**Hand-over after customer visit: tracked rescue robot with arm**

A university rescue team searches mock collapsed buildings by remote control. They need a tracked robot with an arm that looks into openings, finds casualties and brings small objects back. They will take two a year.

What they need:

- It drives through a 700 mm doorway. With the arm folded, it is no longer than 1.7 m and no higher than 800 mm.
- Four people carry it: 85 kg at most.
- It climbs 35° stairs, and stands still on them with the power off.
- It drives at 0.8 m/s on the flat.
- When its belly grounds on rubble, it lifts its whole body free by itself.
- The arm reaches 1.7 m above the floor, and also picks things off the floor ahead of the robot. It carries 1 kg and grips objects up to 30 mm thick.
- The operator sees and hears from the arm, and reads carbon dioxide at its end.
- 24 V system, 250 W average draw, 1.5 hours on a charge.
- The battery is charged in place from the team's own charger: 25.2 V, 8 A, three-pin XLR plug.
- A stop button on the robot cuts all drives.
- It is used indoors, in dry dust, with hard knocks. No rain.

Cost: material and bought parts should stay under 12,000 euros a robot.

The maker is the university's own machine workshop. There is no money for moulds or dies, and students assemble and repair the robot with hand tools, often between two runs.

---

**What the rubble and the stairs ask**

I start from a mass budget of 65 kg. Adding up the parts points nearer 75 kg, so I size the drives for 75.

- Stairs: 75 × 9.81 × sin 35° × 0.103 m / 2 = 22 N m at each side's axle.
- Lifting the body on one pair of 360 mm levers with half the weight: 75 × 9.81 / 2 × 0.36 = 132 N m. With 57% of the weight on that pair it is 151 N m.
- Energy: 250 W × 1.5 h = 375 Wh.

**Getting over things**

1. *Two main tracks and four swinging tracked flippers.* A 35° stair with 250 mm treads has its edges 305 mm apart. Main tracks with 540 mm between axles sometimes rest on one edge only, and would rock. Level flippers stretch the base to 1,260 mm between end axles. A fixed track that long would also climb, but couldn't lift a grounded belly.

2. *Flippers 360 mm between wheels.* The 1.7 m limit would allow about 460 mm, but lifting would then take 170 N m, more than the drive's 160.

3. *One drive for each pair of flippers.* The hull is 122 mm wide inside and a suitable worm gearbox 90 mm, so two won't fit side by side on one axle line. One 22 mm shaft runs through both hollow wheel axles to the left and right flippers. The price is that the two can't move separately.
   - Torque: 0.6 N m × 20 × 0.85 × 40 × 0.4 = 163 N m. The worm holds without power.
   - A friction limiter slips at 260 N m in a hard landing. If one flipper takes all of that, the shaft's 16 mm waist sees 260,000 / 804 mm³ = 323 MPa in shear. Hence quenched and tempered 42CrMo4.

4. *Pneumatic barrow wheels inside ribbed conveyor belting.* Moulded toothed tracks need a mould, which the budget rules out. The price is drive by friction. Stretching a main belt 0.7% gives 350 N in each run. The rear axle line slides in slots to set this, and a jack screw sets each flipper belt. Twelve cleats of polyurethane hose on each flipper belt catch the edges.

**Driving and holding on a slope**

5. *Each track motor lies lengthwise inside its main belt,* because the flipper drives fill the hull. A 400 W motor turns a 15:1 worm box, then a chain from 15 to 38 teeth: 1.06 × 15 × 0.78 × 38/15 = 31 N m, against 22 needed. A spring-applied brake on the motor holds 1.3 × 38 = 49 N m.

6. *Bolted plates and profile.* The hull walls, the side plates beyond the main wheels and the flipper sides are 5 mm aluminium. Sawn T-slot profile joins each wall to its side plates, and the two sides of each flipper. Dowelled bulkheads locate the side plates from the walls, so assembly needs no welding jig. An acetal shoe lies 1 mm above each main belt's lower run, so a step edge meets belt before belly.

**An arm that reaches the floor and folds away**

7. *Upper arm 730 mm, telescopic forearm 630 mm to the wrist pitch axis, 200 mm stroke.* A fixed 830 mm forearm would reach just as far, but folded it would put the hand about 90 mm ahead of the front wheels. With the slide in, the hand stays behind their front edge.

8. *Rod actuators at shoulder and elbow.* Their lead screws hold the arm without power. Arm masses are estimates.
   - Shoulder, at its lowest with the forearm fully out: 9.81 × (3.5 × 0.36 + 3 × 0.93 + 0.8 × 1.28 + 1 × 1.36) = 63 N m. The actuator gives 2,000 N on at least 41 mm, or 82 N m.
   - Elbow: 9.81 × (3 × 0.4 + 0.8 × 0.88 + 1 × 0.94) = 28 N m, against 1,500 N × 39 mm = 58 N m.
   - Turret: 2.5 × 40 × 0.3 = 30 N m through a self-locking worm.
   - Wrist roll gives 3.5 N m and pitch 2.5 N m. The payload asks about 1.3 and 1.0.

9. *One worm between two finger wheels.* It closes both fingers with one motor: 0.25 × 30 × 0.35 = 2.6 N m together, or about 48 N at each tip, 27 mm from its pivot.

**Power, stop and wires**

10. One 22.2 V, 24 Ah pack (533 Wh) is strapped into the front box, with an XLR socket on the rear box. The stop button opens the main contactor and lets the track brakes close.

11. The arm's wires pass through the turret spindle in a 24-way slip ring, so they don't twist. A 650 mm conduit arches over the elbow with slack for the slide. The camera stands at the elbow. The carbon dioxide probe lies on the wrist tube.

**Making two a year**

- Plates: laser-cut 6061-T6; bearing seats milled, dowel holes reamed.
- Cross members, rails and bridge bars: sawn 6063-T6 profile.
- Wheel hubs, axle bearing housings and axle spacers: turned 6061-T6. Hollow axles: 7075-T6.
- Flipper shafts: 42CrMo4, turned, hardened and ground. Flipper hubs: C45, turned and broached.
- Turret housing, arm blocks, fork and neck: milled 6061-T6. Upper arm: 25 × 2 mm steel tube.
- Boxes, lids and wrist covers: printed PA12, which takes posts, arches and slots without a mould.
- Floor: 5052-H32, laser-cut and folded.
- Bought: wheels, belts, chains, gearboxes, motors, actuators, bearings, slip ring, computer, radio, motor drivers and camera.
- Power, arm and wrist boards: FR4, made to my own layout.

**Putting it together**

1. Fit housings, axles, cross members and one flipper drive to each wall.
2. Join the walls with the bars; dowelled end bars line them up. Add the floor.
3. Build the turret gearbox on the bench and bolt it between the walls.
4. Add track drives, rails, bulkheads, main wheels, side plates, belts and chains. Pump the tyres and set the take-up.
5. Build each flipper from the inside outward, then tension its belt.
6. Fit boxes, boards, battery and hull wiring.
7. Pin on the arm, add the hand, lay the arm's looms, close the lids and try the stop circuit.

For a new inner tube in a flipper, let the tyres down and take off the belt, the outer frame and, for the pivot wheel, the axle nut. The wheel then slides off by hand. A main wheel takes longer: the rest of the flipper, the main belt, the side plate and, at the front, the chain come off first.

**Check against the brief**

- 700 mm doorway: met, 626 mm over the shaft ends.
- 1.7 m length: met, 1,508 mm over the cleats with the take-up fully back.
- 800 mm folded: met, about 725 mm at the top of the cable arch.
- 85 kg: to be weighed. Budget 65, parts estimate 75.
- 35° stairs: drive and brake torque met; belt grip to be tested.
- 0.8 m/s: met, about 0.95 m/s at 22.2 V. The motor turns at 400 / 1.06 = 377 rad/s on 24 V, and 377 × 22.2 / 24 / 38 × 0.103 = 0.95.
- Lifting itself: not shown. At 75 kg with the arm folded it is 160 N m against 132 to 151, but that mass is an estimate, and 85 kg would ask up to 171. The flipper motors need a planetary stage slower than 20:1; then lifting with the arm stretched out is to be tested.
- 1.7 m reach: met, 1.94 m.
- Floor pick-up: partly met. The fingers get low enough only on a narrow arc between the front flippers, about 0.3 m ahead of the main tracks. With the slide fully out the fingertips stop 3 mm above the floor, so flatter things are missed. Before release the fingers must grow from 27 to 60 mm, which brings the tips 33 mm lower and widens the arc, and must be tried on a flat object.
- 1 kg: actuator torque is enough on estimated masses; to be tested at full reach.
- 30 mm grip: not met on dusty things by the sum below, and still to be tested. The tips open about 80 mm, but on a 30 mm object each pad slopes outward by about 30° or more, and only the rubber's friction keeps it from slipping out. The claw is too small to close round a drinks can. Holding 1 kg takes a friction coefficient of (sin 30° + 9.81 / 96) / cos 30° = 0.7; dusty rubber may give 0.5. At 60 mm the slope halves, but the grip falls to 1.3 / 0.06 = 22 N and the same sum still gives 0.5. So the longer fingers also need pads cut as 15° wedges before release, thicker toward the tip: these stand parallel on a 30 mm object and ask only 9.81 / 44 = 0.22. The model doesn't have either change yet: it still shows the 27 mm fingers, without wedge pads.
- Seeing, hearing, carbon dioxide: met, with camera and microphone on the forearm and the probe's nozzle about 115 mm behind the fingertips.
- Looking into openings: only from outside, as the lens stays 580 to 780 mm behind the fingertips. The camera must move to the wrist tube.
- 24 V and 1.5 h: met on paper, 533 Wh against 375.
- Charger: met on voltage and current, 6 × 4.2 = 25.2 V and 8 A on a 10 A fuse. The team has yet to confirm that its plug has our pins: plus, minus and drive inhibit.
- Stop button: met, its contactor feeds every drive.
- Dust and knocks: to be tested. The hull is open, and nothing is weatherproof.
- Repair between runs: hand tools do, but the time isn't shown. Both tube changes must be timed.
- 12,000 euros: not costed; the parts list still has to be priced. Barrow wheels, stock belting, hose cleats and sawn profile serve it.

Known trade-offs: the belly clears the ground by only 20 mm, so larger stones must be taken on the flippers. On a 35° slope, swinging the fully extended arm uphill takes about 35 N m. That is above the turret's continuous 30 and stays open: its gearmotor must give 35 / (40 × 0.3) = 2.9 N m, not 2.5. Until then the operator folds the arm first.

design.py (build123d, millimetres) builds the pieces and their assembly, and ends with product, the parts list, where each made piece names the folder of its shop programs. Part 1 of 6:

FILE: design.py
"""Tracked rescue robot: two main tracks, four tracked flippers and a telescopic arm. Front is -x, left is -y."""

import math
from collections import defaultdict
from contextlib import contextmanager

from build123d import *


# ---- Wheels and belts
TYRE_D, TYRE_W, TYRE_WALL = 200, 65, 6  # tyre 8 x 2.50-4
BEAD_D, BEAD_W, RIM_D, RIM_WEB, RIM_BORE, RIM_PCD = 100, 48, 124, 3, 48, 70
VALVE_R, VALVE_Z, VALVE_L, VALVE_ANGLE = 34, 17, 22, 50
BELT_W, BELT_T, RIB_H, RIBS_PER_CLEAT = 100, 3, 3, 18
GUIDE_W, GUIDE_H, GUIDE_Y = 11, 7, 31.5
BELT_STRETCH = 0.007  # the take-up stretches a main belt this much: 350 N in each run, 700 N on a wheel
FLIPPER_BELT_STRETCH = 0.005  # the jack screw stretches a flipper's belt this much
CLEATS, HOSE_D, HOSE_WALL, CLEAT_SCREW_Y, CLEAT_HOLE = 12, 16, 2, 43, 4.2  # a cleat is a piece of hose 12 x 16, as long as the belt is wide
CLEAT_PINCH, CLEAT_PAD, CLEAT_FLARE = 12, 2 * HOSE_WALL, 1.2 * HOSE_D  # a pinched end's length and thickness, and the way from there to the round middle
SPLICE_RIBS, FIRST_CLEAT_RIB = 9, 43  # no hole is punched near a belt's vulcanised splice, so that gap is wider by these ribs
BELT_R = TYRE_D / 2 + BELT_T

# ---- Chassis; a size that ends in _Y is measured from the middle, outward
PLATE = 5
AXLE_X, AXLE_Z = 270, BELT_R + RIB_H
WALL_Y, WALL_FRONT_TOP = 61, 190
CROSS, CROSS_L, CROSS_X, CROSS_DZ = 30, 94, 122, 31  # profile 30 x 30, slot 8
SIDE_Y = WALL_Y + PLATE + CROSS_L
BAR, RAIL_HALF = 20, CROSS_X + CROSS / 2  # profile 20 x 40, slot 6
RAILS = ((140, 45), (108, 181))  # y, z of the lower and the upper rail
BULKHEAD_T, BULKHEAD_DOWEL = 10, (5, 16)
BULKHEAD_SCREW_Y = (88, 138)
SHOE_L, SHOE_T, SHOE_GAP, SHOE_WEB, SHOE_PITCH = 380, 20, 1, 6.5, 55
SLOT_6, SLOT_8 = (6.2, 1.8, 11, 6.1), (8.2, 2.2, 16.5, 9)  # opening, lip, width, depth
PROFILE_20, PROFILE_30 = (BAR, 2, SLOT_6, 4.2), (CROSS, 1, SLOT_8, 6.75, (4.2, 23.2))  # size, cells, slot, core, corner holes
TIE, TIE_W, DECK_T, DECK_Z = 15, 10, 3, 227
FLOOR_Z, FLOOR_T, FLOOR_X, NOSE_X, NOSE_TOP, FLOOR_BEND_R = 20, 3, 313, 353, 168, 4
DRAIN_D, DRAINS = 10, (400, 100)
END_BAR_T, END_BAR_H, END_BAR_Z, END_BAR_HOLES, DOWEL = 15, 25, 155, 11, (6, 16)
COMPUTER, COMPUTER_FEET, COMPUTER_AT, COMPUTER_FOOT_T = (72, 110, 34), 82, (119, 0, 112), 2
TIE_SCREW_Y, LACING_PITCH, LACING_HOLES = 12, 10.5, 9

# ---- Axle line
AXLE_D, AXLE_BORE, AXLE_END, SLIP, PRESS = 35, 25, 267, 0.03, 0.02
AXLE_BEARING, TIP_BEARING = (35, 55, 10), (30, 42, 7)  # 6907 and 6806
HOUSING_D, HOUSING_H, HOUSING_PILOT, HOUSING_PCD = 80, 8, 60, 70
HUB_BACK, HUB_FRONT, HUB_FLANGE, TIP_HUB, CUTTER_R = 28, 16, (82, 9), 25, 6.5
MAIN_Y, FLIPPER_Y = 124, 240
SPACER_D, LONG_SPACER, SHORT_SPACER, SHIM = 41, 34, 11, 1
SIDE_BEARING_Y = SIDE_Y + PLATE + HOUSING_H
AXLE_FIT, AXLE_PITCH, AXLE_NUT, AXLE_NUT_Y = 0.01, 1.5, (52, 9), FLIPPER_Y + HUB_FRONT  # g6, and locking nut KMK 7
SHAFT_BUSH_L, SHAFT_BUSH_PLAY = 20, 0.14
# Keys: width, height, depth in the shaft and depth in the hub; the hollow shafts take the low ones of DIN 6885-3
PINION_KEY, SHAFT_KEY, TURRET_KEY, AXLE_KEY = (5, 5, 3, 2.3), (6, 6, 3.5, 2.8), (8, 5, 3.1, 2), (10, 6, 3.7, 2.4)
PINION_KEY_L, KEY_L, SHORT_KEY_L, LONG_KEY_L, KEY_SEAT_R = 16, 28, 14, 80, 2.6  # the short keys have square ends
SHAFT_D, STUD_L = 22, 15
WAIST_D, WAIST_Y, WAIST_TAPER = 16, (58, 245), 8
SQUARE, SQUARE_RUN_OUT = 18, 6.5  # driving square ISO 237

# ---- Take-up of the main belts: the rear axle line slides; x runs rearward from it
TAKE_UP, TAKE_UP_T, TAKE_UP_BOSS, TAKE_UP_TAIL, TAKE_UP_STUD_Z = (-2, 10), 9, 64, 53, 39.5
TAKE_UP_LUG, TAKE_UP_LUG_X, TAKE_UP_LUG_STUDS, TAKE_UP_SCREW_L, WORM_BOX_SLOT = (10, 36), 69, 24, 30, 6.2
TAKE_UP_MIDDLE, TAKE_UP_TRAVEL = sum(TAKE_UP) / 2, TAKE_UP[1] - TAKE_UP[0]

# ---- Flippers
SPAN, FLIPPER_ANGLE = 360, {-1: 115, 1: 7.5}  # degrees from +x, front and rear
FLIPPER_SWING = 160  # each way from level; beyond it a tip wheel meets the other pair's pivot wheel
PLATE_W, PLATE_L, PLATE_CORNER, WINDOW = 95, 165, 8, (33, 114, 22)
INNER_Y, OUTER_Y = FLIPPER_Y - CROSS_L / 2 - PLATE, FLIPPER_Y + CROSS_L / 2
MEMBER_U, BRIDGE_SCREWS, BRIDGE_V, BRIDGE_L = 149, (125, 149), 30, 136
DISC_D, DISC_T, DISC_BOSS, DISC_BOSS_L, DISC_PCD = 62, 6, 34, 23, 48
SHAFT_END = OUTER_Y + PLATE + DISC_T - 0.2
SQUARE_Y = OUTER_Y + PLATE - DISC_BOSS_L - 0.5
TIP_COLLAR_D, TIP_CAP_D, TIP_CAP_T = 34, 25, 2
TIP_END_D, TIP_END_L = 22, PLATE - 0.3  # the axle ends short of the plates' faces, so that its caps clamp them
TIP_THREAD, TIP_PITCH, TIP_THREAD_L, TIP_CAP_L = 18, 1, 12, 8  # fine thread M18 x 1
TIP_BORE = TIP_THREAD - TIP_PITCH
TIP_CAP_HOLE, TIP_CAP_HOLES = (2.5, 4), 10  # for a pin spanner

# ---- Fitted screws of the flipper hubs, ISO 7379
SHOULDER_SCREW_D = 6  # shoulder diameter, h8
SHOULDER_SCREW_L = 10  # shoulder length, +0.25 / 0
SHOULDER_SCREW_M = 5  # thread, major diameter
SHOULDER_SCREW_PITCH = 0.8  # thread pitch
SHOULDER_SCREW_B = 9.5  # thread length below the shoulder, neck included
SHOULDER_SCREW_NECK = 3.86  # neck diameter between thread and shoulder
SHOULDER_SCREW_NECKW = 2.4  # neck length, without thread
SHOULDER_SCREW_RELIEF = 2  # grinding relief under the head, where the shoulder doesn't guide
SHOULDER_SCREW_HEAD = 10  # head diameter
SHOULDER_SCREW_K = 4.5  # head height
SHOULDER_SCREW_HEX = 3  # hexagon socket, across flats
SHOULDER_SCREW_SOCKET = 2.4  # socket depth

# ---- Track drive: chain 06B-1, worm gearbox size 030
CHAIN_PITCH, ROLLER_D, TOOTH_W, LINKS, WHEEL_TEETH, PINION_TEETH = 9.525, 6.35, 5.3, 70, 38, 15
SPROCKET_L, PINION_L = 16, 22
CHAIN_Y = SIDE_BEARING_Y + SHIM + TOOTH_W / 2
SPROCKET_FACE_Y, SPROCKET_KEY_Y = CHAIN_Y + TOOTH_W / 2, SIDE_BEARING_Y + SHIM + SPROCKET_L / 2
GEARBOX_Y, GEARBOX_Z, GEARBOX_W, GEARBOX_HALF, GEARBOX_TOP = 122, 95, 56, 40, 57
GEARBOX_CENTRES, GEARBOX_INPUT, GEARBOX_HOLES, GEARBOX_SHAFT, TRACK_WORM_RATIO = 30, 55, (54, 44), 14, 15
ADAPTER_D, ADAPTER_T, ADAPTER_BAND = 90, 14, (12, 0.6)
ADAPTER_PCD, ADAPTER_SPIGOT, ADAPTER_FLOOR, INPUT_FLANGE_T, INPUT_SHAFT = 75, 60, 5, 5, 11  # flange IEC 63 B14
MOTOR_D, MOTOR_CAN, MOTOR_CAP, MOTOR_PCD, BRUSH_CAP = 74, 62, 23, 46, (15, 4)
BRAKE_L = 15
CHAIN_JACK_L, CHAIN_JACK_AT = 50, (SIDE_Y - CROSS_L / 2, AXLE_Z - CROSS_DZ)
SINK_L, SINK_Y, SINK_TOP, SINK_FINS = 60, (8, 30), 57, 8

# ---- Flipper drive
WORM_BOX_Y, WORM_BOX_HALF, WORM_BOX_R, WORM_BOX_CENTRES, WORM_BOX_PCD, WORM_BOX_INPUT = 16, 45, 56, 51, 94, 70
FLIPPER_WORM_RATIO, GEARMOTOR_D, GEARMOTOR_L, GEARMOTOR_HOLES = 40, 60, 160, 50
WORM_BOX_HUB, WORM_BOX_TILT, LIMITER_L, ENCODER_SPACER = (35, 41), 3, 14, 12  # the tilt lifts the motor off the floor
FLIPPER_ENCODER_Z = WORM_BOX_HALF + ENCODER_SPACER

# ---- Boxes on the deck
BOX, BOX_WALL, BOX_R, LID_H, BOX_X = (168, 220, 62), 3, 6, 22, (66, 238)
BOX_Z, BOX_SCREWS, BOX_FOOT, BOSS_TOP, BOX_ARCH = DECK_Z + DECK_T, (154, 206), 72, 10, (110, 10)
OPENINGS = (((-53, -36), 20), ((0, 0), 116))  # middle and length of each box's cable opening
OPENING_W, NOTCH_Y, NOTCH_W, NOTCH_Z = 36, 90.5, 13, 18
LID_INSERT, LID_SEAT = (5, 8), 6  # heat-set insert M4
BATTERY, BATTERY_AT, BATTERY_PAD, PAD_SQUEEZE = (116, 180, 66), (20, -6), 5, 1
PLINTH, PLINTH_CELL, BATTERY_R, STRAP_W, STRAP_T = (BATTERY[0], 170, 4.5), (23, 33), 4, 16, 1.5
STRAP_X, STRAP_Z = (BATTERY_AT[0] - PLINTH_CELL[0], BATTERY_AT[0] + PLINTH_CELL[0]), BOX_WALL + 2.5
BATTERY_Z, PARTITION_X = BOX_WALL + PLINTH[2] + BATTERY_PAD - PAD_SQUEEZE, BATTERY_AT[0] - BATTERY[0] / 2
BOARD_T, WRIST_BOARD, WRIST_HOLES = 1.6, (104, 44), (96, 36)
ARM_BOARD, ARM_HOLES, ARM_BOARD_X, ARM_BOARD_AT = (120, 62), (112, 54), PARTITION_X - 10, (24, 40)
POWER_BOARD, POWER_HOLES, POWER_PROPS, POWER_BOARD_AT = (156, 74), (146, 65), [(-14, 32.5), (45, -32.5)], (0, 59)
DRIVER, DRIVER_HOLES, DRIVER_AT = (72, 52), (64, 44), ((-38, -70), (38, -70))
FAN, FAN_T, FAN_HOLES, FAN_AT, GUARD_T = 60, 25, 50, (-64, 32), 1
STOP_AT, STOP_POST_D, STOP_POST_WALL, STOP_POST_Z, STOP_LEAD_AT = (-68, 131), 32, 2.5, (8, 74), (-64, 24)  # outside the sweep of all flippers
CHARGE_AT, SWITCH_AT = (52, 42), (-16, 44)  # on the rear wall
XLR_HOLE, XLR_FLANGE, XLR_SCREWS, XLR_DEPTH = 24, (26, 31, 2), ((-9.5, 12), (9.5, -12)), 24  # XLR socket, D size
SWITCH_NECK, SWITCH_L, SWITCH_STUDS, SWITCH_PAD_D, SWITCH_PADS = (22, 8), 43, 18, 5.8, ((28, -22), (28, -4))
RADIO_D, RADIO_L, RADIO_AT, RADIO_TIES = 38, 120, (-6, 28), (-31, 21)
PORT_D, PORT_AT = 24, (-70, 28)
DOME_R, DOME_H, DOME_AT, DOME_PCD = 66, 50, (-43, -54), 64
DOME_BOSS_H = 4
LID_LIP, BAND_SLOTS, TIE_TAIL = (8, 60, 2), (-22, 28, 48), 14
FILTER, BAND, BAND_Z = (146, 184, 3), (156, 20, 1.5), 32

# ---- Turret
TURRET_X, TURRET_ANGLE, TURRET_SWING = -218, 15, 170
CASE_Z, CASE_H, CASE_X, CASE_BORE, CASE_SCREWS, CASE_SCREW_Z = 164, 44, (-42, 50), 66, (-32, 0, 32), 7
CASE_FLOOR, CASE_THROAT, WORM_THROAT, WORM_SOCKET, TURRET_MOTOR_BOSS, TURRET_MOTOR_PCD = 3, 48, 24, (8, 13), 22, 28
TURRET_BEARING, WORM_BEARING, WORM_SHIM = (30, 55, 13), (15, 28, 7), 0.2  # 6006 and 7902
ENCODER_T, TURRET_ENCODER, TURRET_ENCODER_PCD = 7, (46, 36), 72
MODULE, WORM_WHEEL_TEETH, WORM_D, WORM_L, WORM_Z, WORM_END, WORM_SET_X = 1.5, 40, 20, 28, 25, -38, 40.2
WORM_Y = -(MODULE * WORM_WHEEL_TEETH + WORM_D) / 2
WORM_WHEEL_FACE, WORM_WHEEL_HUB, BACKLASH = 14, (-9, 11), 0.15  # the backlash in modules
TURRET_KEY_Z = WORM_Z + sum(WORM_WHEEL_HUB) / 2
COVER_FLANGE, COVER_RING, COVER_LUG, COVER_PCD, COVER_LUG_ANGLES = (68, 4), (62, 8), (10, 12), 75, (42, 138, 222, 318)
MOTOR_PLATE_T, MOTOR_PLATE_SCREWS, TURRET_MOTOR_L = 8, ((-15, 12), (-15, 38), (-55, 5.5)), 110
COLUMN_D, COLUMN_TOP, COLUMN_FLANGE, CABLE_BORE = 36, 270, (62, 8), 16
SLIP_RING_L, SLIP_RING_FLANGE, SLIP_RING_PCD, SLIP_RING_STUB, STAY_H, STAY_T = 60, (29, 1.5), 23, (10, 10), 12, 2.5
HEAD_X, HEAD_W, HEAD_H, HEAD_PCD, HEAD_PILOT, HEAD_CLIP_AT = (-28, 30), 53, 48, 43, 24, (-8, 30)

# ---- Upper arm: u runs along it from the shoulder, v across it
SHOULDER, SHOULDER_ANGLE, SHOULDER_SWING = (-32, 339), 12, 110
SHOULDER_STROKE = 150  # the end switch trips 2 mm past the swing, 24 mm before dead centre
CHEEK_PIN, CHEEK_BOLTS = (90, -15), [(x, z) for x in (22, 50) for z in (-29, -49)]
ARM_L, TUBE_V, TUBE_D, TUBE_WALL, TUBE_U = 730, 34, 25, 2, (66, 658)
BLOCK_W, BLOCK_H, SHOULDER_BLOCK_END, ELBOW_BLOCK_L = 40.5, 34, 112, 52
SHOULDER_BOLTS, ROD_BOLT, ELBOW_BOLTS, ROD_BLOCK_U = (76, 97), 560, (619, 644), (532, 570)
LUG_BOLT, LUG_PIN, ROD_PIN, ARM_CLIPS = (36, 44), (42, 68), (548, 12), (263, 456)
PIVOT_D, BUSH_D, EYE_D, KEEPER_THREAD, CLIP_PLAY = 12, 14, 8, 8, 0.4
TOMMY_D = 3
LOOM_D, CONDUIT_D, LOOM_STRAP_U, LOOM_PLUG_U, LOOM_BUSH_H = 11, 14, 657, 326, 3

# ---- Rod actuators
ACTUATOR_Y, EYE_W, ROD_D, SHORT_ACTUATOR, LONG_ACTUATOR, ACTUATOR_GEAR = 55, 20, 20, 400, 550, (15, 66)
EYE_PIN_HEAD, EYE_PIN_SEAT, EYE_PIN_GRIP = (14, 2), 15, 10.6
ROD_END_W, COUPLER, COUPLER_FLOOR = 12, (-13, 16, 42), 10.5

# ---- Forearm and slide: x runs rearward from the elbow, z up
FOLD, ELBOW_SWING, EXTENSION = 10, 130, 200
RED_T, BEAM, BEAM_X, BEAM_Z, BEAM_BOLTS = 4, (30, 20, 2), (-490, -120), 14, (-203, -179)
LEVER_PIN, LEVER_T, LEVER_TOP, LEVER_TAIL, LEVER_RELIEF = (-150, 72), 14, 63, -46, 7
CAMERA_X, CAMERA_BODY, CAMERA_D, CAMERA_AXIS, CAMERA_CAP, CAMERA_KNOB = -91, (-20, 17), 31, 16, (24, 10), (-11, -3, 10)
CAMERA_Y, CAMERA_ARM_X, CAMERA_ARM_T, CAMERA_SCREWS, CAMERA_FEET = -51, -86, 3, 22, 12  # the lens looks past the slide
PUSH_PIN, PUSH_Y, PUSH_STEP, PUSH_SCREWS = (-102, 2), -50, 8, ((-108, 22), (-88, 22))
SLEEVE_D, BRACKET_SPACER = 12, (36, 20)
LINK_X, LINK_T = PUSH_PIN[0] - SHORT_ACTUATOR, 20
CARRIAGES, CARRIAGE_HOLES, CARRIAGE_THREAD, SLIDE_RAIL_X, GUIDE_RISE = (-455, -368), (15, 20), 3.5, (-490, -140), 13  # rail size 12
RAIL_SCREWS = [SLIDE_RAIL_X[0] + 10 + 25 * k for k in (0, 2, 3, 6, 8, 11, 13)]
SLIDE, SLIDE_X = 16, (-554, -27)
SLIDE_Z = BEAM_Z + BEAM[1] / 2 + GUIDE_RISE + SLIDE / 2
SLIDE_TOP = SLIDE_Z + SLIDE / 2
HOOD_X, HOLDER_X, HOLDER_SCREWS, HOLDER_BOARD = -308, -237, (-32, 40), (7, 31)
SADDLE = Pos(-8, 0, 69) * Rot(0, -27, 0)

# ---- Wrist and gripper
ROLL_Z, WRIST_TUBE, WRIST_TUBE_X, POSTS, POST_T, NOSE_L = 91, (32, 28), (-557, -322), (-526, -413), 18, 14
WRIST_CLIPS, SERVO_CABLE_D = (-484, -372), 4
PROBE_D, PROBE_BODY, PROBE_TAIL, PROBE_BALL_D, PROBE_HOSE_D, PROBE_NOZZLE = 18, (-8, 30), (8, 22), 19, 5, (6, 36)
PROBE_BALL, PROBE_HOSE_END = (10, 0, 47), (21, 0, 101)  # above its axis, and ahead of its clip
ROLL_BEARING, PLUG_L, ROLL_MOTOR_PCD, ROLL_MOTOR_L, ROLL_SOCKET = (10, 19, 5), 10, 20, 92, (6, 17)  # bearing 6800
ROLL_MOTOR_SHAFT_L, ROLL_PIN, ROLL_ENCODER, ROLL_ENCODER_PCD = 20, (2, 12), (30, 17), 25
FORK_X, FORK_W, FORK_Z, FORK_T, FORK_SCREWS = (-606, -590), 48, (75, 102), 3, (80, 92)
PITCH_AXIS, PITCH_ANGLE, COVER_SCREWS = (-630, 57), 16, ((-13, -40), (33, -40))
COVER_TIE_Z, COVER_TIE_ANGLE, COVER_TIE_W = 17, -14, 2.5
SERVO, SERVO_AXIS, HORN, HORN_PCD, P_CLIP = (33.5, 58.5, 44), 13.75, (25, 6), 20, (10.5, 1.2)

# ---- Hand: x runs rearward from the pitch axis. A motor in the neck turns a worm between the two fingers' wheels
NECK_D, NECK_L, TONGUE, TONGUE_SCREWS = 45, 35, (14.75, 24, 36), ((-61, -14.5), (-61, 14.5))
NECK_X = (-SERVO[0] / 2 - NECK_L, -SERVO[0] / 2)
NECK_SCREWS, NECK_NOTCH, GRIP_THROAT = (32, 20), (8, 9), 16.5
GRIP_MOTOR, GRIP_MOTOR_PCD, GRIP_MOTOR_X, GRIP_SOCKET = (32, 31), 25, NECK_X[0] + 3, (5, 10)
GRIP_MODULE, GRIP_TEETH, GRIP_WORM_D, GRIP_WORM_L, GRIP_WHEEL_FACE = 0.75, 30, 7.5, 14, 5
GRIP_COLLAR, GRIP_SET_Z, GRIP_BEARING_X = (12.8, -29), -25, NECK_X[0] - TONGUE[0] + 2  # the collar's end and its set screw, from the thread's middle
FINGER_X, FINGER_Z, FINGER_SWING = -80, (GRIP_MODULE * GRIP_TEETH + GRIP_WORM_D) / 2, 85
FINGER_SHAFT_D, FINGER_KEY, FINGER_KEY_L, FINGER_THREAD, FINGER_PLAY = 10, (3, 3, 1.8, 1.4), 22, 9, 0.2
FINGER_W, FINGER_HUB_R, LOWER_KEY_ANGLE = TONGUE[1] - 2 * FINGER_PLAY, 9, 2.5 * 360 / GRIP_TEETH  # the two wheels stand half a pitch apart
JAW_Z, JAW_REACH, JAW_RING, JAW_RING_R, CLAW_SPACER = 11, 27, (-3, 9), (20, 33), (-59.5, -36)
PAD_L, PAD_SOLE, PAD_RIB = 12, 2, 3

# ---- Threads: pitch, clearance hole, socket, nut across flats and height
THREAD = {2.5: (0.45, 2.9, 2, 5, 2), 3: (0.5, 3.4, 2.5, 5.5, 2.4), 4: (0.7, 4.5, 3, 7, 3.2),
          5: (0.8, 5.5, 4, 8, 4.7), 6: (1, 6.6, 5, 10, 5.2), 8: (1.25, 9, 6, 13, 6.8)}
CLEAR = {d: sizes[1] for d, sizes in THREAD.items()}

X, Y, Z = Vector(1, 0, 0), Vector(0, 1, 0), Vector(0, 0, 1)
BASE = (Align.CENTER, Align.CENTER, Align.MIN)
CUT = Mode.SUBTRACT


# ======================================================================== Features

def circle_of(d, count, start=0):
    """Points on a bolt circle."""
    turns = [math.radians(start + 360 * k / count) for k in range(count)]
    return [(d / 2 * math.cos(a), d / 2 * math.sin(a)) for a in turns]


def corners(size, middle=(0, 0)):
    return [(middle[0] + i * size[0] / 2, middle[1] + j * size[1] / 2) for i in (-1, 1) for j in (-1, 1)]


def level(points, z):
    return [(x, y, z) for x, y in points]


def holes(d, points):
    """Round holes in the open sketch."""
    with Locations(*points):
        Circle(d / 2, mode=CUT)


def rod(d, length, points, along=Z, mode=Mode.ADD):
    with Locations(*[Plane(p, z_dir=along).location for p in points]):
        Cylinder(d / 2, length, align=BASE, mode=mode)


def drill(d, depth, points, along=-Z):
    rod(d, depth, points, along, CUT)


def drill_blind(d, depth, points, along=-Z):
    """A hole that ends in the drill's point."""
    drill(d, depth, points, along)
    with Locations(*[Plane(Vector(p) + along * depth, z_dir=along).location for p in points]):
        Cone(d / 2, 0, 0.3 * d, align=BASE, mode=CUT)


def tap(d, depth, points, along=-Z):
    """A blind thread, drilled three pitches deeper."""
    pitch = THREAD[d][0]
    drill_blind(d - pitch, depth + 3 * pitch, points, along)
    drill(d, depth, points, along)


def ream(d, depth, points, along=-Z):
    """A blind H7 hole, drilled a little deeper."""
    drill_blind(d - 0.2, depth + 1, points, along)
    drill(d, depth, points, along)


def countersink(d, points, along=-Z):
    """The seat of an ISO 10642 head."""
    with Locations(*[Plane(p, z_dir=along).location for p in points]):
        Cone(1.12 * d, 0, 1.12 * d, align=BASE, mode=CUT)


def block(xs, ys, zs, mode=Mode.ADD):
    with Locations((sum(xs) / 2, sum(ys) / 2, sum(zs) / 2)):
        Box(abs(xs[1] - xs[0]), abs(ys[1] - ys[0]), abs(zs[1] - zs[0]), mode=mode)


def both(width, middle=0):
    return middle - width / 2, middle + width / 2


def outline(*rounds):
    """A sketch of arcs (x, y, radius) and their tangents, anticlockwise; a negative radius is an inside corner."""
    pairs = list(zip(rounds, rounds[1:] + rounds[:1]))
    normals = [math.atan2(b[1] - a[1], b[0] - a[0]) - math.acos((a[2] - b[2]) / math.dist(a[:2], b[:2])) for a, b in pairs]

    def on(arc, angle):
        return arc[0] + arc[2] * math.cos(angle), arc[1] + arc[2] * math.sin(angle)

    with BuildSketch() as sketch:
        with BuildLine():
            for (a, b), start, end in zip(pairs, normals, normals[1:] + normals[:1]):
                turn = (end - start) % math.tau if b[2] > 0 else -((start - end) % math.tau)
                Line(on(a, start), on(b, start))
                ThreePointArc(on(b, start), on(b, start + turn / 2), on(b, end))
        make_face()
    return sketch.sketch


def lobed(core, pcd, across, angles=(45, 135, 225, 315)):
    """A round flange, cut away between its four screws."""
    lobe = (across - pcd) / 2
    aside = lobe + CUTTER_R + 1
    out = math.sqrt((core / 2 + CUTTER_R + 0.5) ** 2 - aside ** 2)
    arcs = ((0, 0, core / 2), (out, -aside, -CUTTER_R), (pcd / 2, 0, lobe), (out, aside, -CUTTER_R))
    return outline(*[(*tuple(Vector(x, y).rotate(Axis.Z, angle))[:2], r) for angle in angles for x, y, r in arcs])


def section(outside, inside=(), edge=0.5):
    """Half the section of a turned piece from its steps (diameter, from, to), with chamfered edges."""
    inside = inside or [(0, outside[0][1], outside[-1][2])]
    points = [Vector(d / 2, z) for d, *ends in outside for z in ends] + [Vector(d / 2, z) for d, *ends in inside for z in ends][::-1]
    broken = []
    for before, point, after in zip(points[-1:] + points, points, points[1:] + points[:1]):
        a, b = point - before, after - point
        if edge and point.X > 0 and a.cross(b).Z > 0 and min(a.length, b.length) > 2.2 * edge:
            broken += [point - a.normalized() * edge, point + b.normalized() * edge]
        else:
            broken.append(point)
    with BuildSketch(Plane.XZ) as sketch:
        Polygon(*broken, align=None)
    return sketch.sketch


def keyway(shaft_d, size, length, heights):
    """Seats for keys on the +x side of a shaft along z."""
    width, _, deep, _ = size
    with BuildSketch(Plane.YZ.offset(shaft_d / 2 - deep)) as slots:
        with Locations(*[(0, z) for z in heights]):
            if length == SHORT_KEY_L:
                RectangleRounded(width, length + 2 * KEY_SEAT_R, KEY_SEAT_R)
            else:
                SlotOverall(length, width, rotation=90)
    extrude(slots.sketch, 2 * deep, dir=X, mode=CUT)


def hub_keyway(bore, size):
    block((0, bore / 2 + size[3]), both(size[0]), both(200), CUT)


def gear(module, teeth, angles, backlash, addendum=1):
    """A root circle with 20 degree involute teeth at the given angles."""
    pitch, pressure = module * teeth / 2, math.radians(20)
    base, root, tip = pitch * math.cos(pressure), pitch - 1.25 * module, pitch + addendum * module

    def flank(r, side):
        slope = math.acos(min(base / r, 1))
        a = (math.pi * module / 2 - backlash) / (2 * pitch) + math.tan(pressure) - pressure - math.tan(slope) + slope
        return r * math.cos(a), side * r * math.sin(a)

    low = max(base, root + 0.05)
    with BuildSketch() as tooth:
        with BuildLine():
            for side in (-1, 1):
                ThreePointArc(flank(low, side), flank((low + tip) / 2, side), flank(tip, side))
            ThreePointArc(flank(tip, -1), (tip, 0), flank(tip, 1))
            Polyline(flank(low, -1), flank(root - 1, -1), flank(root - 1, 1), flank(low, 1))
        make_face()
    with BuildSketch() as sketch:
        Circle(root)
        with Locations(*[Rot(0, 0, a) for a in angles]):
            add(tooth.sketch)
    return sketch.sketch


# ======================================================================== Standard parts

def make_screw(standard, d, length):
    with BuildPart() as screw:
        rod(d, length, [(0, 0, 0)], -Z)
        top = 0
        if standard == "ISO4762":
            top = d
            revolve(section([({2.5: 4.5, 3: 5.5, 4: 7, 5: 8.5, 6: 10}[d], 0, top)], edge=0))
            chamfer(screw.edges().sort_by(Axis.Z)[-1], d / 10)
        elif standard in ("ISO7380", "TAPPING"):
            r, top = (0.95 if d < 6 else 0.875) * d, (0.55 if standard == "ISO7380" else 0.8) * d
            with BuildSketch(Plane.XZ):
                with BuildLine():
                    Polyline((0.45 * r, top), (0, top), (0, 0), (r, 0), (r, 0.2 * top))
                    RadiusArc((0.45 * r, top), (r, 0.2 * top), 1.3 * r)
                make_face()
            revolve(axis=Axis.Z)
        elif standard == "ISO10642":
            with Locations((0, 0, -0.62 * d)):
                Cone(d / 2, 1.12 * d, 0.62 * d, align=BASE)
        if standard == "ISO4017":
            with BuildSketch():
                RegularPolygon(THREAD[d][3] / 2, 6, major_radius=False)
            extrude(amount=round(0.66 * d, 1))
        elif standard == "TAPPING":
            block(both(d), both(0.7), both(d, top), CUT)
            block(both(0.7), both(d), both(d, top), CUT)
        else:
            with BuildSketch(Plane.XY.offset(top)):
                RegularPolygon((THREAD[d][2] if standard == "ISO4762" else 0.6 * d) / 2, 6, major_radius=False)
            extrude(amount=-0.4 * d, mode=CUT)
    return screw.part


def make_shoulder_screw_screw():
    down = (Align.CENTER, Align.CENTER, Align.MAX)
    with BuildPart() as screw:
        with Locations((0, 0, SHOULDER_SCREW_L + SHOULDER_SCREW_K)):
            Cylinder(SHOULDER_SCREW_HEAD / 2, SHOULDER_SCREW_K, align=down)
        chamfer(screw.edges().group_by(Axis.Z)[-1], 0.04 * SHOULDER_SCREW_HEAD)
        with BuildSketch(Plane.XY.offset(SHOULDER_SCREW_L + SHOULDER_SCREW_K)):
            RegularPolygon(SHOULDER_SCREW_HEX / 2, 6, major_radius=False)
        extrude(amount=-SHOULDER_SCREW_SOCKET, mode=Mode.SUBTRACT)
        with Locations((0, 0, SHOULDER_SCREW_L)):
            Cylinder(0.47 * SHOULDER_SCREW_D, SHOULDER_SCREW_RELIEF, align=down)
        with Locations((0, 0, SHOULDER_SCREW_L - SHOULDER_SCREW_RELIEF)):
            Cylinder(SHOULDER_SCREW_D / 2, SHOULDER_SCREW_L - SHOULDER_SCREW_RELIEF, align=down)  # the ground shoulder
        chamfer(screw.edges().group_by(Axis.Z)[0], 0.03 * SHOULDER_SCREW_D)
        Cylinder(SHOULDER_SCREW_NECK / 2, SHOULDER_SCREW_NECKW, align=down)
        with Locations((0, 0, -SHOULDER_SCREW_NECKW)):
            Cylinder(SHOULDER_SCREW_M / 2, SHOULDER_SCREW_B - SHOULDER_SCREW_NECKW, align=down)  # the thread, at its major diameter
        chamfer(screw.edges().group_by(Axis.Z)[0], 0.6 * SHOULDER_SCREW_PITCH)
    return screw.part


def make_clinch_stud(d, length):
    with BuildPart() as stud:
        Cylinder(d / 2, length, align=BASE)
        chamfer(stud.edges().sort_by(Axis.Z)[-1], 0.6)
    return stud.part


def make_axle_nut():
    d, high = AXLE_NUT
    with BuildPart() as nut:
        revolve(section([(44, 0, 1), (d, 3, high)], [(AXLE_D, 0, high)], edge=0))
        with PolarLocations(d / 2, 4):
            Box(4, 5, 2 * high, mode=CUT)
    return nut.part


def make_nut(standard, d):
    across, high = THREAD[d][3:]
    with BuildPart() as nut:
        with BuildSketch():
            RegularPolygon(across / 2, 6, major_radius=False)
        extrude(amount=3.2 if standard == "ISO4035" else high)
        if standard == "ISO7040":
            Cylinder(0.45 * across, d + 1, align=BASE)
        if standard == "DIN6923":
            Cylinder(1.25 * d, 0.2 * d, align=BASE)
        Hole(d / 2)
    return nut.part


def make_washer(bore, d, thick):
    with BuildPart() as washer:
        Cylinder(d / 2, thick, align=BASE)
        Hole(bore / 2)
    return washer.part


def make_insert(d, length):
    with BuildPart() as insert:
        rod(d + 1, length, [(0, 0, 0)], -Z)
        drill(d, length, [(0, 0, 0)])
    return insert.part


def make_dowel(d, length):
    with BuildPart() as pin:
        revolve(section([(d, 0, length)]))
    return pin.part


def make_spring_pin(d, length):
    with BuildPart() as pin:
        revolve(section([(d + 2 * PRESS, 0, length)], [(0.62 * d, 0, length)]))
        block(both(d / 8), (0, d), (0, length), CUT)
    return pin.part


def make_key(size, length):
    with BuildPart() as key:
        with BuildSketch():
            if length == SHORT_KEY_L:
                Rectangle(length, size[0])
            else:
                SlotOverall(length, size[0])
        extrude(amount=size[1])
    return key.part


def make_circlip(groove, thick, wide):
    with BuildPart() as ring:
        with BuildSketch():
            with Locations((0, 0.2 * wide)):
                Circle(groove / 2 + 0.8 * wide)
            lugs = [(side * 1.3 * wide, -groove / 2 - 0.5 * wide) for side in (-1, 1)]
            with Locations(*lugs):
                Circle(0.75 * wide)
            holes(0.6 * wide, lugs)
            Circle(groove / 2, mode=CUT)
            Rectangle(1.3 * wide, groove, align=(Align.CENTER, Align.MAX), mode=CUT)
        extrude(amount=thick)
    return ring.part


def raceway(bore, d, wide, play):
    """Steps of the gap between a bearing's rings; the row of balls is drawn as a rib of the outer one."""
    land, groove = bore + 0.36 * (d - bore) + 2 * play, bore + 0.2 * (d - bore) + 2 * play
    return [(land, 0, 0.3 * wide + play), (groove, 0.3 * wide + play, 0.7 * wide - play), (land, 0.7 * wide - play, wide)]


def make_inner_ring(bore, d, wide):
    with BuildPart() as ring:
        revolve(section(raceway(bore, d, wide, 0), [(bore, 0, wide)], edge=0))
    return ring.part


def make_outer_ring(bore, d, wide):
    with BuildPart() as ring:
        revolve(section([(d, 0, wide)], raceway(bore, d, wide, 0.03), edge=0))
    return ring.part


def make_bush(bore, d, length, flange, thick, play=0.06):
    """Sold oversize for an H7 seat."""
    with BuildPart() as bush:
        revolve(section([(d + 2 * PRESS, thick - length, 0), (flange, 0, thick)], [(bore + play, thick - length, thick)], edge=0))
    return bush.part


def make_slot_nut(slot, d):
    opening, lip, wide, deep = slot
    w, h, n = wide / 2 - 0.5, deep - lip - 0.8, opening / 2 - 0.2
    with BuildPart() as nut:
        with BuildSketch(Plane.YZ):
            half = [(w - h + 1, -h), (w, -1), (w, 0), (n, 0), (n, 1)]
            Polygon(*half, *[(-y, z) for y, z in half[::-1]], align=None)
        extrude(amount=1.5 * d, both=True)
        Hole(d / 2)
    return nut.part


# ======================================================================== Wheels and belts

def make_tyre():
    middle, tall = (TYRE_D + BEAD_D) / 4, (TYRE_D - BEAD_D) / 2
    with BuildPart() as tyre:
        with BuildSketch(Plane.XZ):
            with Locations((middle, 0)):
                RectangleRounded(tall, TYRE_W, 20)
            with Locations((BEAD_D / 2 + 8, 0)):
                Rectangle(16, BEAD_W)
            with Locations((middle, 0)):
                RectangleRounded(tall - 2 * TYRE_WALL, TYRE_W - 2 * TYRE_WALL, 18, mode=CUT)
            with Locations((BEAD_D / 2, 0)):
                Rectangle(20, 28, mode=CUT)  # open between the beads
            with Locations((BEAD_D / 2, BEAD_W), (BEAD_D / 2, -BEAD_W)):
                Rectangle(RIM_D - BEAD_D + 1, BEAD_W, mode=CUT)  # the rim's flanges lie here
            with Locations(*[(TYRE_D / 2, z) for z in (-15, -5, 5, 15)]):
                Rectangle(5, 2.5, mode=CUT)  # tread grooves
        revolve(axis=Axis.Z)
    return tyre.part


VALVE_KNEE, VALVE_ROOT = (VALVE_R, 0, VALVE_Z), X.rotate(Axis.Y, 22)


def make_inner_tube():
    middle, tall = (TYRE_D + BEAD_D) / 4, (TYRE_D - BEAD_D) / 2 - 2 * TYRE_WALL - 0.8
    wide = TYRE_W - 2 * TYRE_WALL - 0.8
    with BuildPart() as tube:
        with BuildSketch(Plane.XZ):
            with Locations((middle, 0)):
                RectangleRounded(tall, wide, 17.6)
                RectangleRounded(tall - 4, wide - 4, 15.6, mode=CUT)
        revolve(axis=Axis.Z)
        rod(6, 25, [VALVE_KNEE], VALVE_ROOT)
        with Locations(VALVE_KNEE):
            Sphere(4.2)
        rod(7.7, VALVE_L, [VALVE_KNEE], Z.rotate(Axis.Y, VALVE_ANGLE))  # bent Schrader valve; the pump reaches it through the plate's window
    return tube.part


def make_rim():
    """Two pressed halves, back to back."""
    r, w, web = BEAD_D / 2, BEAD_W / 2, RIM_WEB / 2
    half = [(RIM_BORE / 2, web), (r - 6, web), (r - 3, web + 3), (r - 1.5, w - 1), (r + 1, w + 1.5), (RIM_D / 2 - 4, w + 1.5),
            (RIM_D / 2 - 1.5, w + 5), (RIM_D / 2, w + 4.5), (RIM_D / 2 - 3, w), (r, w)]
    with BuildPart() as rim:
        with BuildSketch(Plane.XZ):
            Polygon(*half, *[(x, -z) for x, z in half[::-1]], align=None)
        revolve(axis=Axis.Z)
        drill(CLEAR[6], RIM_WEB, level(circle_of(RIM_PCD, 4, 45), web))
        drill(7.5, 20, [VALVE_KNEE], VALVE_ROOT)
    return rim.part


def belt_length(span):
    return 2 * span + math.tau * BELT_R


def on_belt(span, share):
    """A place on the belt's back, counted from behind the first wheel; its x points outward."""
    s, quarter = share * belt_length(span), math.pi / 2 * BELT_R
    out, back = min(max(s - quarter, 0), span), min(max(s - 3 * quarter - span, 0), span)
    return Pos(out - back, 0) * Rot(0, 0, 180 + math.degrees((s - out - back) / BELT_R)) * Pos(BELT_R, 0)


FLIPPER_RIBS = CLEATS * RIBS_PER_CLEAT + SPLICE_RIBS
CLEAT_RIBS = [(FIRST_CLEAT_RIB + k * RIBS_PER_CLEAT) % FLIPPER_RIBS for k in range(CLEATS)]
CLEAT_SEATS = [on_belt(SPAN, rib / FLIPPER_RIBS) * Plane.YZ.location for rib in CLEAT_RIBS]


def make_belt(span):
    """Ribbed conveyor belting; a flipper's belt is skived and punched for its cleats."""
    ribs = round(FLIPPER_RIBS * belt_length(span) / belt_length(SPAN))
    skived = {(rib + k) % ribs for rib in CLEAT_RIBS for k in range(-2, 2)} if span == SPAN else ()
    back = []
    for k in range(ribs):
        for along, out in ((-2, 0), (2, 0)) if k in skived else ((-2, 0), (-0.8, RIB_H), (0.8, RIB_H), (2, 0)):
            back.append((on_belt(span, (k + 0.5) / ribs + along / belt_length(span)) * Pos(out, 0)).position)
    with BuildPart() as belt:
        with BuildSketch(mode=Mode.PRIVATE) as inside:
            with Locations((span / 2, 0)):
                SlotCenterToCenter(span, TYRE_D)
        side = Face(Wire.make_polygon(back), [inside.face().outer_wire()])
        extrude(Pos(0, 0, -BELT_W / 2) * side, BELT_W, dir=Z, clean=False)
        if span == SPAN:
            with Locations(*[seat * Pos(0, y) for seat in CLEAT_SEATS for y in both(2 * CLEAT_SCREW_Y)]):
                Cylinder(CLEAR[4] / 2, 4 * BELT_T, mode=CUT)
    return belt.part


def make_belt_guide(span):
    with BuildPart() as guide:
        with BuildSketch():
            with Locations((span / 2, 0)):
                SlotCenterToCenter(span, TYRE_D)
                SlotCenterToCenter(span, TYRE_D - 2 * GUIDE_H, mode=CUT)
        extrude(amount=GUIDE_W / 2, both=True)
        chamfer([edge for face in guide.faces().filter_by(Plane.XY) for edge in face.inner_wires()[0].edges()], 2)
    return guide.part


def hose_section(y, wide, high, inset):
    """Across a cleat: its outside, or with an inset of one wall its bore."""
    with BuildSketch(Plane.XZ.offset(y)) as sketch:
        with Locations((0, high / 2)):
            RectangleRounded(wide - 2 * inset, max(high - 2 * inset, 0.4), high / 2 - inset - 0.1 if wide == high else 0.15)
    return sketch.sketch


def make_cleat():
    """A piece of hose that arches between its two pinched, flared ends."""
    arch, wide = BELT_W - 2 * CLEAT_PINCH, math.pi * (HOSE_D - HOSE_WALL) / 2 + HOSE_WALL
    ends, middle = [[(y, *size) for y in both(long)] for long, size in ((arch, (wide, CLEAT_PAD)), (arch - 2 * CLEAT_FLARE, (HOSE_D, HOSE_D)))]
    tips = [(y, wide, CLEAT_PAD) for y in both(BELT_W)]
    with BuildPart() as cleat:
        loft([hose_section(*station, 0) for station in sorted(tips + ends + middle)], ruled=True)
        loft([hose_section(*station, HOSE_WALL) for station in sorted(ends + middle)], ruled=True, mode=CUT)
        drill(CLEAT_HOLE, CLEAT_PAD, [(0, y, CLEAT_PAD) for y in both(2 * CLEAT_SCREW_Y)])
    return cleat.part


# ======================================================================== Axle line

def make_hollow_axle():
    """The nut on its end clamps inner rings, spacers, hubs and sprocket against its collar; all of them slide off by hand."""
    collar, seat, relief = WALL_Y + PLATE + HOUSING_H - AXLE_BEARING[2], AXLE_END - SHAFT_BUSH_L, (AXLE_NUT_Y - 5, AXLE_NUT_Y - 2)
    d = AXLE_D - AXLE_FIT
    with BuildPart() as axle:
        revolve(section([(SPACER_D, WALL_Y, collar), (d, collar, relief[0]), (AXLE_D - 2.3, *relief), (d, relief[1], AXLE_END)],  # thread M35 x 1.5, relief DIN 76
                        [(AXLE_BORE - 1, WALL_Y, seat), (AXLE_BORE, seat, AXLE_END)]))
        keyway(AXLE_D, AXLE_KEY, KEY_L, (MAIN_Y, FLIPPER_Y - 10))
        keyway(AXLE_D, AXLE_KEY, SHORT_KEY_L, (SPROCKET_KEY_Y,))
    return axle.part


def housing_blank(across, high):
    floor = HOUSING_H - AXLE_BEARING[2]
    return section([(HOUSING_PILOT - SLIP, -PLATE, 0), (across + 2, 0, high)], [(50, -PLATE, floor), (AXLE_BEARING[1] - PRESS, floor, high)])


def make_bearing_housing():
    with BuildPart() as housing:
        revolve(housing_blank(HOUSING_D, HOUSING_H))
        extrude(lobed(HOUSING_PILOT + 3, HOUSING_PCD, HOUSING_D), HOUSING_D, both=True, mode=Mode.INTERSECT)
        drill(4, HOUSING_H, level(circle_of(HOUSING_PCD, 4, 45), HOUSING_H))
    return housing.part


TAKE_UP_STUDS = [(TAKE_UP_MIDDLE, z) for z in both(2 * TAKE_UP_STUD_Z)]
LUG_STUDS = [(TAKE_UP_LUG_X, z) for z in both(TAKE_UP_LUG_STUDS)]


def make_take_up_housing():
    """Its pilot slides in the plate's slot; a screw in its tail draws it rearward, and nuts on its slotted ears lock it."""
    boss, ear = (0, 0, TAKE_UP_BOSS / 2), TAKE_UP_STUD_Z + 2.5
    half = [(TAKE_UP_TAIL - 2, 4, 2), (38, 12.5, -CUTTER_R), boss, (19.5, 35, -CUTTER_R), (8, ear, 5), (-8, ear, 5), (-19.5, 35, -CUTTER_R)]
    with BuildPart() as housing:
        revolve(housing_blank(2 * TAKE_UP_TAIL, TAKE_UP_T))
        with BuildSketch():
            add(outline(*half, boss, *[(x, -z, r) for x, z, r in half[::-1]]))
            with Locations(*[(0, z) for _, z in TAKE_UP_STUDS]):
                SlotCenterToCenter(TAKE_UP_TRAVEL, CLEAR[5], mode=CUT)
        extrude(amount=HOUSING_D, both=True, mode=Mode.INTERSECT)
        tap(5, 20, [(TAKE_UP_TAIL, 0, TAKE_UP_T / 2)], -X)
    return housing.part


def make_take_up_lug():
    side, long = TAKE_UP_LUG
    with BuildPart() as lug:
        Box(side, long, side)
        drill(CLEAR[5], side, [(0, y, side / 2) for y in both(TAKE_UP_LUG_STUDS)])
        drill(CLEAR[5], side, [(side / 2, 0, (TAKE_UP_T - side) / 2)], -X)
    return lug.part


def spacer(d, bore, length):
    with BuildPart() as ring:
        revolve(section([(d, 0, length)], [(bore + 0.1, 0, length)], edge=0.3))
    return ring.part


def make_long_spacer():
    return spacer(SPACER_D, AXLE_D, LONG_SPACER)


def make_short_spacer():
    return spacer(SPACER_D, AXLE_D, SHORT_SPACER)


def make_rear_spacer():
    """Stands on a rear axle where a front one has its sprocket."""
    return spacer(SPACER_D, AXLE_D, SPROCKET_L + 2 * SHIM)


def make_tip_spacer():
    return spacer(TIP_COLLAR_D, TIP_BEARING[0], CROSS_L / 2 - TIP_HUB - 0.4)


def hub_steps(back, front):
    """The outside of a hub: a pilot for the rim, and the flange that it is bolted to."""
    face, d = -RIM_WEB / 2, RIM_BORE - 0.2
    return [(d, -back, face - HUB_FLANGE[1]), (HUB_FLANGE[0] + 2, face - HUB_FLANGE[1], face), (d, face, front)]


def hub_lobes():
    extrude(lobed(RIM_BORE + 2, RIM_PCD, HUB_FLANGE[0]), TYRE_W, both=True, mode=Mode.INTERSECT)
    drill(6, HUB_FLANGE[1], level(circle_of(RIM_PCD, 4, 45), -RIM_WEB / 2))


def wheel_hub_blank():
    return section([(43, -HUB_BACK, 1 - HUB_BACK), *hub_steps(HUB_BACK - 1, HUB_FRONT)], [(AXLE_D, -HUB_BACK, HUB_FRONT)])


def make_wheel_hub():
    with BuildPart() as hub:
        revolve(wheel_hub_blank())
        hub_keyway(AXLE_D, AXLE_KEY)
        hub_lobes()
    return hub.part


def tip_hub_blank():
    seat, floor = TIP_BEARING[1] - PRESS, TIP_HUB - TIP_BEARING[2]
    return section(hub_steps(TIP_HUB, TIP_HUB), [(seat, -TIP_HUB, -floor), (seat - 3, -floor, floor), (seat, floor, TIP_HUB)])


def make_tip_hub():
    with BuildPart() as hub:
        revolve(tip_hub_blank())
        hub_lobes()
    return hub.part


def make_tip_axle():
    """A stay between the two tip plates; the wheel floats between its collar and the spacer."""
    inside, d = CROSS_L / 2, TIP_END_D - 0.2
    end = inside + TIP_END_L
    core = end - TIP_THREAD_L
    with BuildPart() as axle:
        revolve(section([(d, -end, -inside), (TIP_COLLAR_D, -inside, -TIP_HUB), (TIP_BEARING[0] - SLIP, -TIP_HUB, inside), (d, inside, end)],
                        [(TIP_THREAD, -end, -core), (TIP_BORE, -core, core), (TIP_THREAD, core, end)]))
    return axle.part

def make_tip_cap():
    """Screws into the tip axle, and clamps a tip plate against its shoulder."""
    relief = 2 * TIP_PITCH
    with BuildPart() as cap:
        revolve(section([(TIP_THREAD, -TIP_CAP_L, -relief), (TIP_THREAD - 1.6 * TIP_PITCH, -relief, 0), (TIP_CAP_D, 0, TIP_CAP_T)], edge=0.6))
        drill_blind(*TIP_CAP_HOLE, level(circle_of(TIP_CAP_HOLES, 2), TIP_CAP_T))
    return cap.part


def flipper_shaft_blank():
    return section([(8, -SHAFT_END - STUD_L, -SHAFT_END - 2), (6.2, -SHAFT_END - 2, -SHAFT_END), (SHAFT_D, -SHAFT_END, SHAFT_END),
                    (6.2, SHAFT_END, SHAFT_END + 2), (8, SHAFT_END + 2, SHAFT_END + STUD_L)], edge=0.8)


def make_flipper_shaft():
    """Quenched and tempered steel: the waists yield at 430 N m and the squares at 650, and the worm box slips at 260."""
    start, end = WAIST_Y
    with BuildPart() as shaft:
        revolve(flipper_shaft_blank())
        with BuildSketch(Plane.XZ):
            Polygon((SHAFT_D / 2, start), (SHAFT_D, start), (SHAFT_D, end), (SHAFT_D / 2, end), (WAIST_D / 2, end - WAIST_TAPER), (WAIST_D / 2, start + WAIST_TAPER), align=None)
            mirror(about=Plane.XZ)
        revolve(axis=Axis.Z, mode=CUT)
        for plane in (Plane.XZ, Plane.YZ):  # a square at each end drives the flipper
            with BuildSketch(plane):
                with Locations(*corners((SQUARE + 20, 2 * (SQUARE_Y - SQUARE_RUN_OUT) + 60))):
                    RectangleRounded(20, 60, SQUARE_RUN_OUT)
            extrude(amount=SHAFT_D, both=True, mode=CUT)
        keyway(SHAFT_D, SHAFT_KEY, LONG_KEY_L, (WORM_BOX_Y,))
    return shaft.part


# ======================================================================== Flippers

def plate_blank(length, window):
    """A plate that is round about its axle, with a long window."""
    with BuildSketch() as sketch:
        Circle(PLATE_W / 2)
        Rectangle(length, PLATE_W, align=(Align.MIN, Align.CENTER))
        chamfer(sketch.vertices().group_by(Axis.X)[-1], PLATE_CORNER if length == PLATE_L else 2)
        with Locations(((window[0] + window[1]) / 2, 0)):
            RectangleRounded(window[1] - window[0], window[2], 6, mode=CUT)
    return sketch.sketch


def housing_holes(x=0, z=0):
    holes(HOUSING_PILOT, [(x, z)])
    holes(CLEAR[4], [(x + a, z + b) for a, b in circle_of(HOUSING_PCD, 4, 45)])


def take_up_holes(x=0, z=0, rearward=1):
    with Locations((x + rearward * TAKE_UP_MIDDLE, z)):
        SlotCenterToCenter(TAKE_UP_TRAVEL, HOUSING_PILOT + SLIP, mode=CUT)
    holes(5, [(x + rearward * a, z + b) for a, b in TAKE_UP_STUDS + LUG_STUDS])  # self-clinching studs M5


def bridge_points(us):
    return [(u, v) for u in us for v in (-BRIDGE_V, BRIDGE_V)]


PLATE_HOLES = [*bridge_points(BRIDGE_SCREWS), (BRIDGE_SCREWS[0], 0)]


def make_pivot_plate():
    with BuildPart() as plate:
        with BuildSketch():
            add(plate_blank(PLATE_L, WINDOW))
            holes(DISC_BOSS, [(0, 0)])
            holes(SHOULDER_SCREW_D, circle_of(DISC_PCD, 6))
            holes(CLEAR[8], [(MEMBER_U, 0)])
            holes(CLEAR[4], PLATE_HOLES)
        extrude(amount=PLATE)
    return plate.part


def make_inner_pivot_plate():
    with BuildPart() as plate:
        with BuildSketch():
            add(plate_blank(PLATE_L, (44, *WINDOW[1:])))
            housing_holes()
            holes(CLEAR[8], [(MEMBER_U, 0)])
            holes(CLEAR[4], PLATE_HOLES)
        extrude(amount=PLATE)
    return plate.part


def make_tip_plate():
    with BuildPart() as plate:
        with BuildSketch():
            add(plate_blank(PLATE_L, WINDOW))
            holes(TIP_END_D, [(0, 0)])
            holes(CLEAR[4], circle_of(DISC_PCD, 6) + PLATE_HOLES)
            holes(11, [(0, -32)])
            holes(CLEAR[8], [(MEMBER_U, 0)])
        extrude(amount=PLATE)
    return plate.part


def flipper_hub_blank():
    return section([(DISC_BOSS - 0.2, -DISC_BOSS_L, 0), (DISC_D, 0, DISC_T)], [(SQUARE - 0.2, -DISC_BOSS_L, DISC_T)])


def make_flipper_hub():
    with BuildPart() as hub:
        revolve(flipper_hub_blank())
        Box(SQUARE + SLIP, SQUARE + SLIP, 4 * DISC_BOSS_L, mode=CUT)
        drill(SHOULDER_SCREW_D, DISC_T, level(circle_of(DISC_PCD, 6), DISC_T))  # fitted screws carry the torque to the plate
    return hub.part


def slot_profile(size, cells, slot, core, corner_holes=None):
    """A T-slot profile of square cells in a row along y."""
    opening, lip, wide, deep = slot
    half = [(1, opening / 2), (-lip, opening / 2), (-lip, wide / 2), (-lip - 1.6, wide / 2), (-deep, wide / 2 - deep + lip + 1.6)]
    middles = [(k - (cells - 1) / 2) * size for k in range(cells)]
    faces = [Pos(0, y) * Rot(0, 0, a) for y in middles for a in (0, 180)] + [Pos(0, middles[-1]) * Rot(0, 0, 90), Pos(0, middles[0]) * Rot(0, 0, -90)]
    with BuildSketch() as sketch:
        RectangleRounded(size, size * cells, 1.5)
        with Locations(*[face * Pos(size / 2, 0) for face in faces]):
            Polygon(*half, *[(x, -y) for x, y in half[::-1]], align=None, mode=CUT)
        holes(core, [(0, y) for y in middles])
        if corner_holes:
            holes(corner_holes[0], corners((corner_holes[1],) * 2))
        if cells > 1:
            Polygon((8, -1), (8, 1), (3, 6), (-3, 6), (-8, 1), (-8, -1), (-3, -6), (3, -6), align=None, mode=CUT)
    return sketch.sketch


def make_cross_member():
    with BuildPart() as member:
        extrude(slot_profile(*PROFILE_30), CROSS_L)
        drill(8, 22, [(0, 0, 0)], Z)
        drill(8, 22, [(0, 0, CROSS_L)])
        drill(8.2, CROSS, [(CROSS / 2, 0, CROSS_L / 2)], -X)  # guides a jack screw; all members are drilled alike
    return member.part


def make_bridge_bar():
    with BuildPart() as bar:
        extrude(slot_profile(*PROFILE_20), BRIDGE_L / 2, both=True)
    return bar.part


# ======================================================================== Chassis

FLOOR_TIES = [(0, FLOOR_Z + FLOOR_T + TIE / 2)]
END_BAR_X = both(2 * (NOSE_X - FLOOR_T) - END_BAR_T)
NOSE_TIES, WALL_DOWELS = [[(x, z) for x in END_BAR_X] for z in both(END_BAR_HOLES, END_BAR_Z)]
COMPUTER_TIES = [(x, COMPUTER_AT[2] - TIE / 2) for x in both(COMPUTER_FEET, COMPUTER_AT[0])]
DECK_TIES = [(x + foot, DECK_Z - TIE / 2) for x in BOX_X for foot in (-BOX_FOOT, BOX_FOOT)]
LACING_BAR = (150, 181)
TIES = [*COMPUTER_TIES, *FLOOR_TIES, *NOSE_TIES, *DECK_TIES, LACING_BAR]
CROSS_POINTS = corners((2 * CROSS_X, 2 * CROSS_DZ), (0, AXLE_Z))
BULKHEAD_X = RAIL_HALF + BULKHEAD_T / 2


def floor_bends(inward):
    """The two rear corners of the floor's outside, moved that far into the hull."""
    shift = inward * math.tan(math.radians(22.5))
    return [(FLOOR_X - shift, FLOOR_Z + inward), (NOSE_X - inward, FLOOR_Z + NOSE_X - FLOOR_X + shift)]


def make_wall():
    """It stands on the floor, and so bears what the belly runs onto."""
    deck, nose = (BOX_X[0] - BOX[0] / 2, BOX_X[1] + BOX[0] / 2), NOSE_X - FLOOR_T - 0.5
    keel = [(x - 0.5, z, 8) for x, z in floor_bends(FLOOR_T + 8)]
    with BuildPart() as wall:
        with BuildSketch():
            add(outline(*[(-x, z, r) for x, z, r in keel[::-1]], *keel, (nose - 10, NOSE_TOP, 10), (deck[1] - 4, DECK_Z - 4, 4), (deck[0] + 2, DECK_Z - 4, 4),
                        (deck[0] - 30, WALL_FRONT_TOP + 10, -10), (36 - nose, WALL_FRONT_TOP - 10, 10), (10 - nose, NOSE_TOP - 4, 10)))
            housing_holes(-AXLE_X, AXLE_Z)
            take_up_holes(AXLE_X, AXLE_Z)
            bolts = circle_of(WORM_BOX_PCD, 4, 45 + WORM_BOX_TILT)
            holes(CLEAR[6], [(a - AXLE_X, AXLE_Z + b) for a, b in bolts])
            with Locations(*[(AXLE_X + TAKE_UP_MIDDLE - a, AXLE_Z + b) for a, b in bolts]):
                SlotCenterToCenter(TAKE_UP_TRAVEL, WORM_BOX_SLOT, mode=CUT)  # the rear worm box follows the take-up
            holes(CLEAR[8], CROSS_POINTS)
            for x in both(2 * BULKHEAD_X):
                dowel_holes(x, AXLE_Z)
            holes(CLEAR[5], TIES)
            holes(DOWEL[0], WALL_DOWELS)
            holes(CLEAR[6], [(TURRET_X + x, CASE_Z + CASE_SCREW_Z) for x in CASE_SCREWS])
            for x, z, long, high in ((52, 172, 110, 70), (98, 184, 56, 46), (-17, 84, 168, 74), (-55, 155, 70, 34), (-183, 92, 56, 104), (196, 92, 44, 104), (236, 188, 110, 40),
                                     (120, 50, 80, 26), (-135, 170, 56, 20), (-328, 104, 20, 66), (-AXLE_X, 44, 80, 20), (AXLE_X + 4, 44, 80, 20)):
                with Locations((x, z)):
                    RectangleRounded(long, high, min(12, long / 2 - 1, high / 2 - 1), mode=CUT)  # two make the cable window; the rest lighten the wall
        extrude(amount=PLATE)
    return wall.part


def wall_bar(d, ys):
    with BuildPart() as bar:
        Box(TIE_W, 2 * WALL_Y, TIE)
        for side in (-1, 1):
            tap(5, 12, [(0, side * WALL_Y, 0)], -side * Y)
        drill(d, TIE, [(0, y, TIE / 2) for y in ys])
    return bar.part


def make_tie_bar():
    return wall_bar(4, both(2 * TIE_SCREW_Y))


def make_end_bar():
    """Its dowels bring the two walls' axle bores into line."""
    screw, dowel = both(END_BAR_HOLES)
    with BuildPart() as bar:
        Box(END_BAR_T, 2 * WALL_Y, END_BAR_H)
        for side in (-1, 1):
            tap(5, 12, [(0, side * WALL_Y, screw)], -side * Y)
            drill_blind(DOWEL[0], DOWEL[1] - PLATE + 1, [(0, side * WALL_Y, dowel)], -side * Y)
        drill(4, END_BAR_T, [(END_BAR_T / 2, y, 0) for y in both(2 * TIE_SCREW_Y)], -X)
    return bar.part


def make_lacing_bar():
    """Cable ties go through its holes."""
    return wall_bar(3.5, [LACING_PITCH * (k - LACING_HOLES // 2) for k in range(LACING_HOLES)])


FLOOR_W = 2 * (WALL_Y + PLATE)
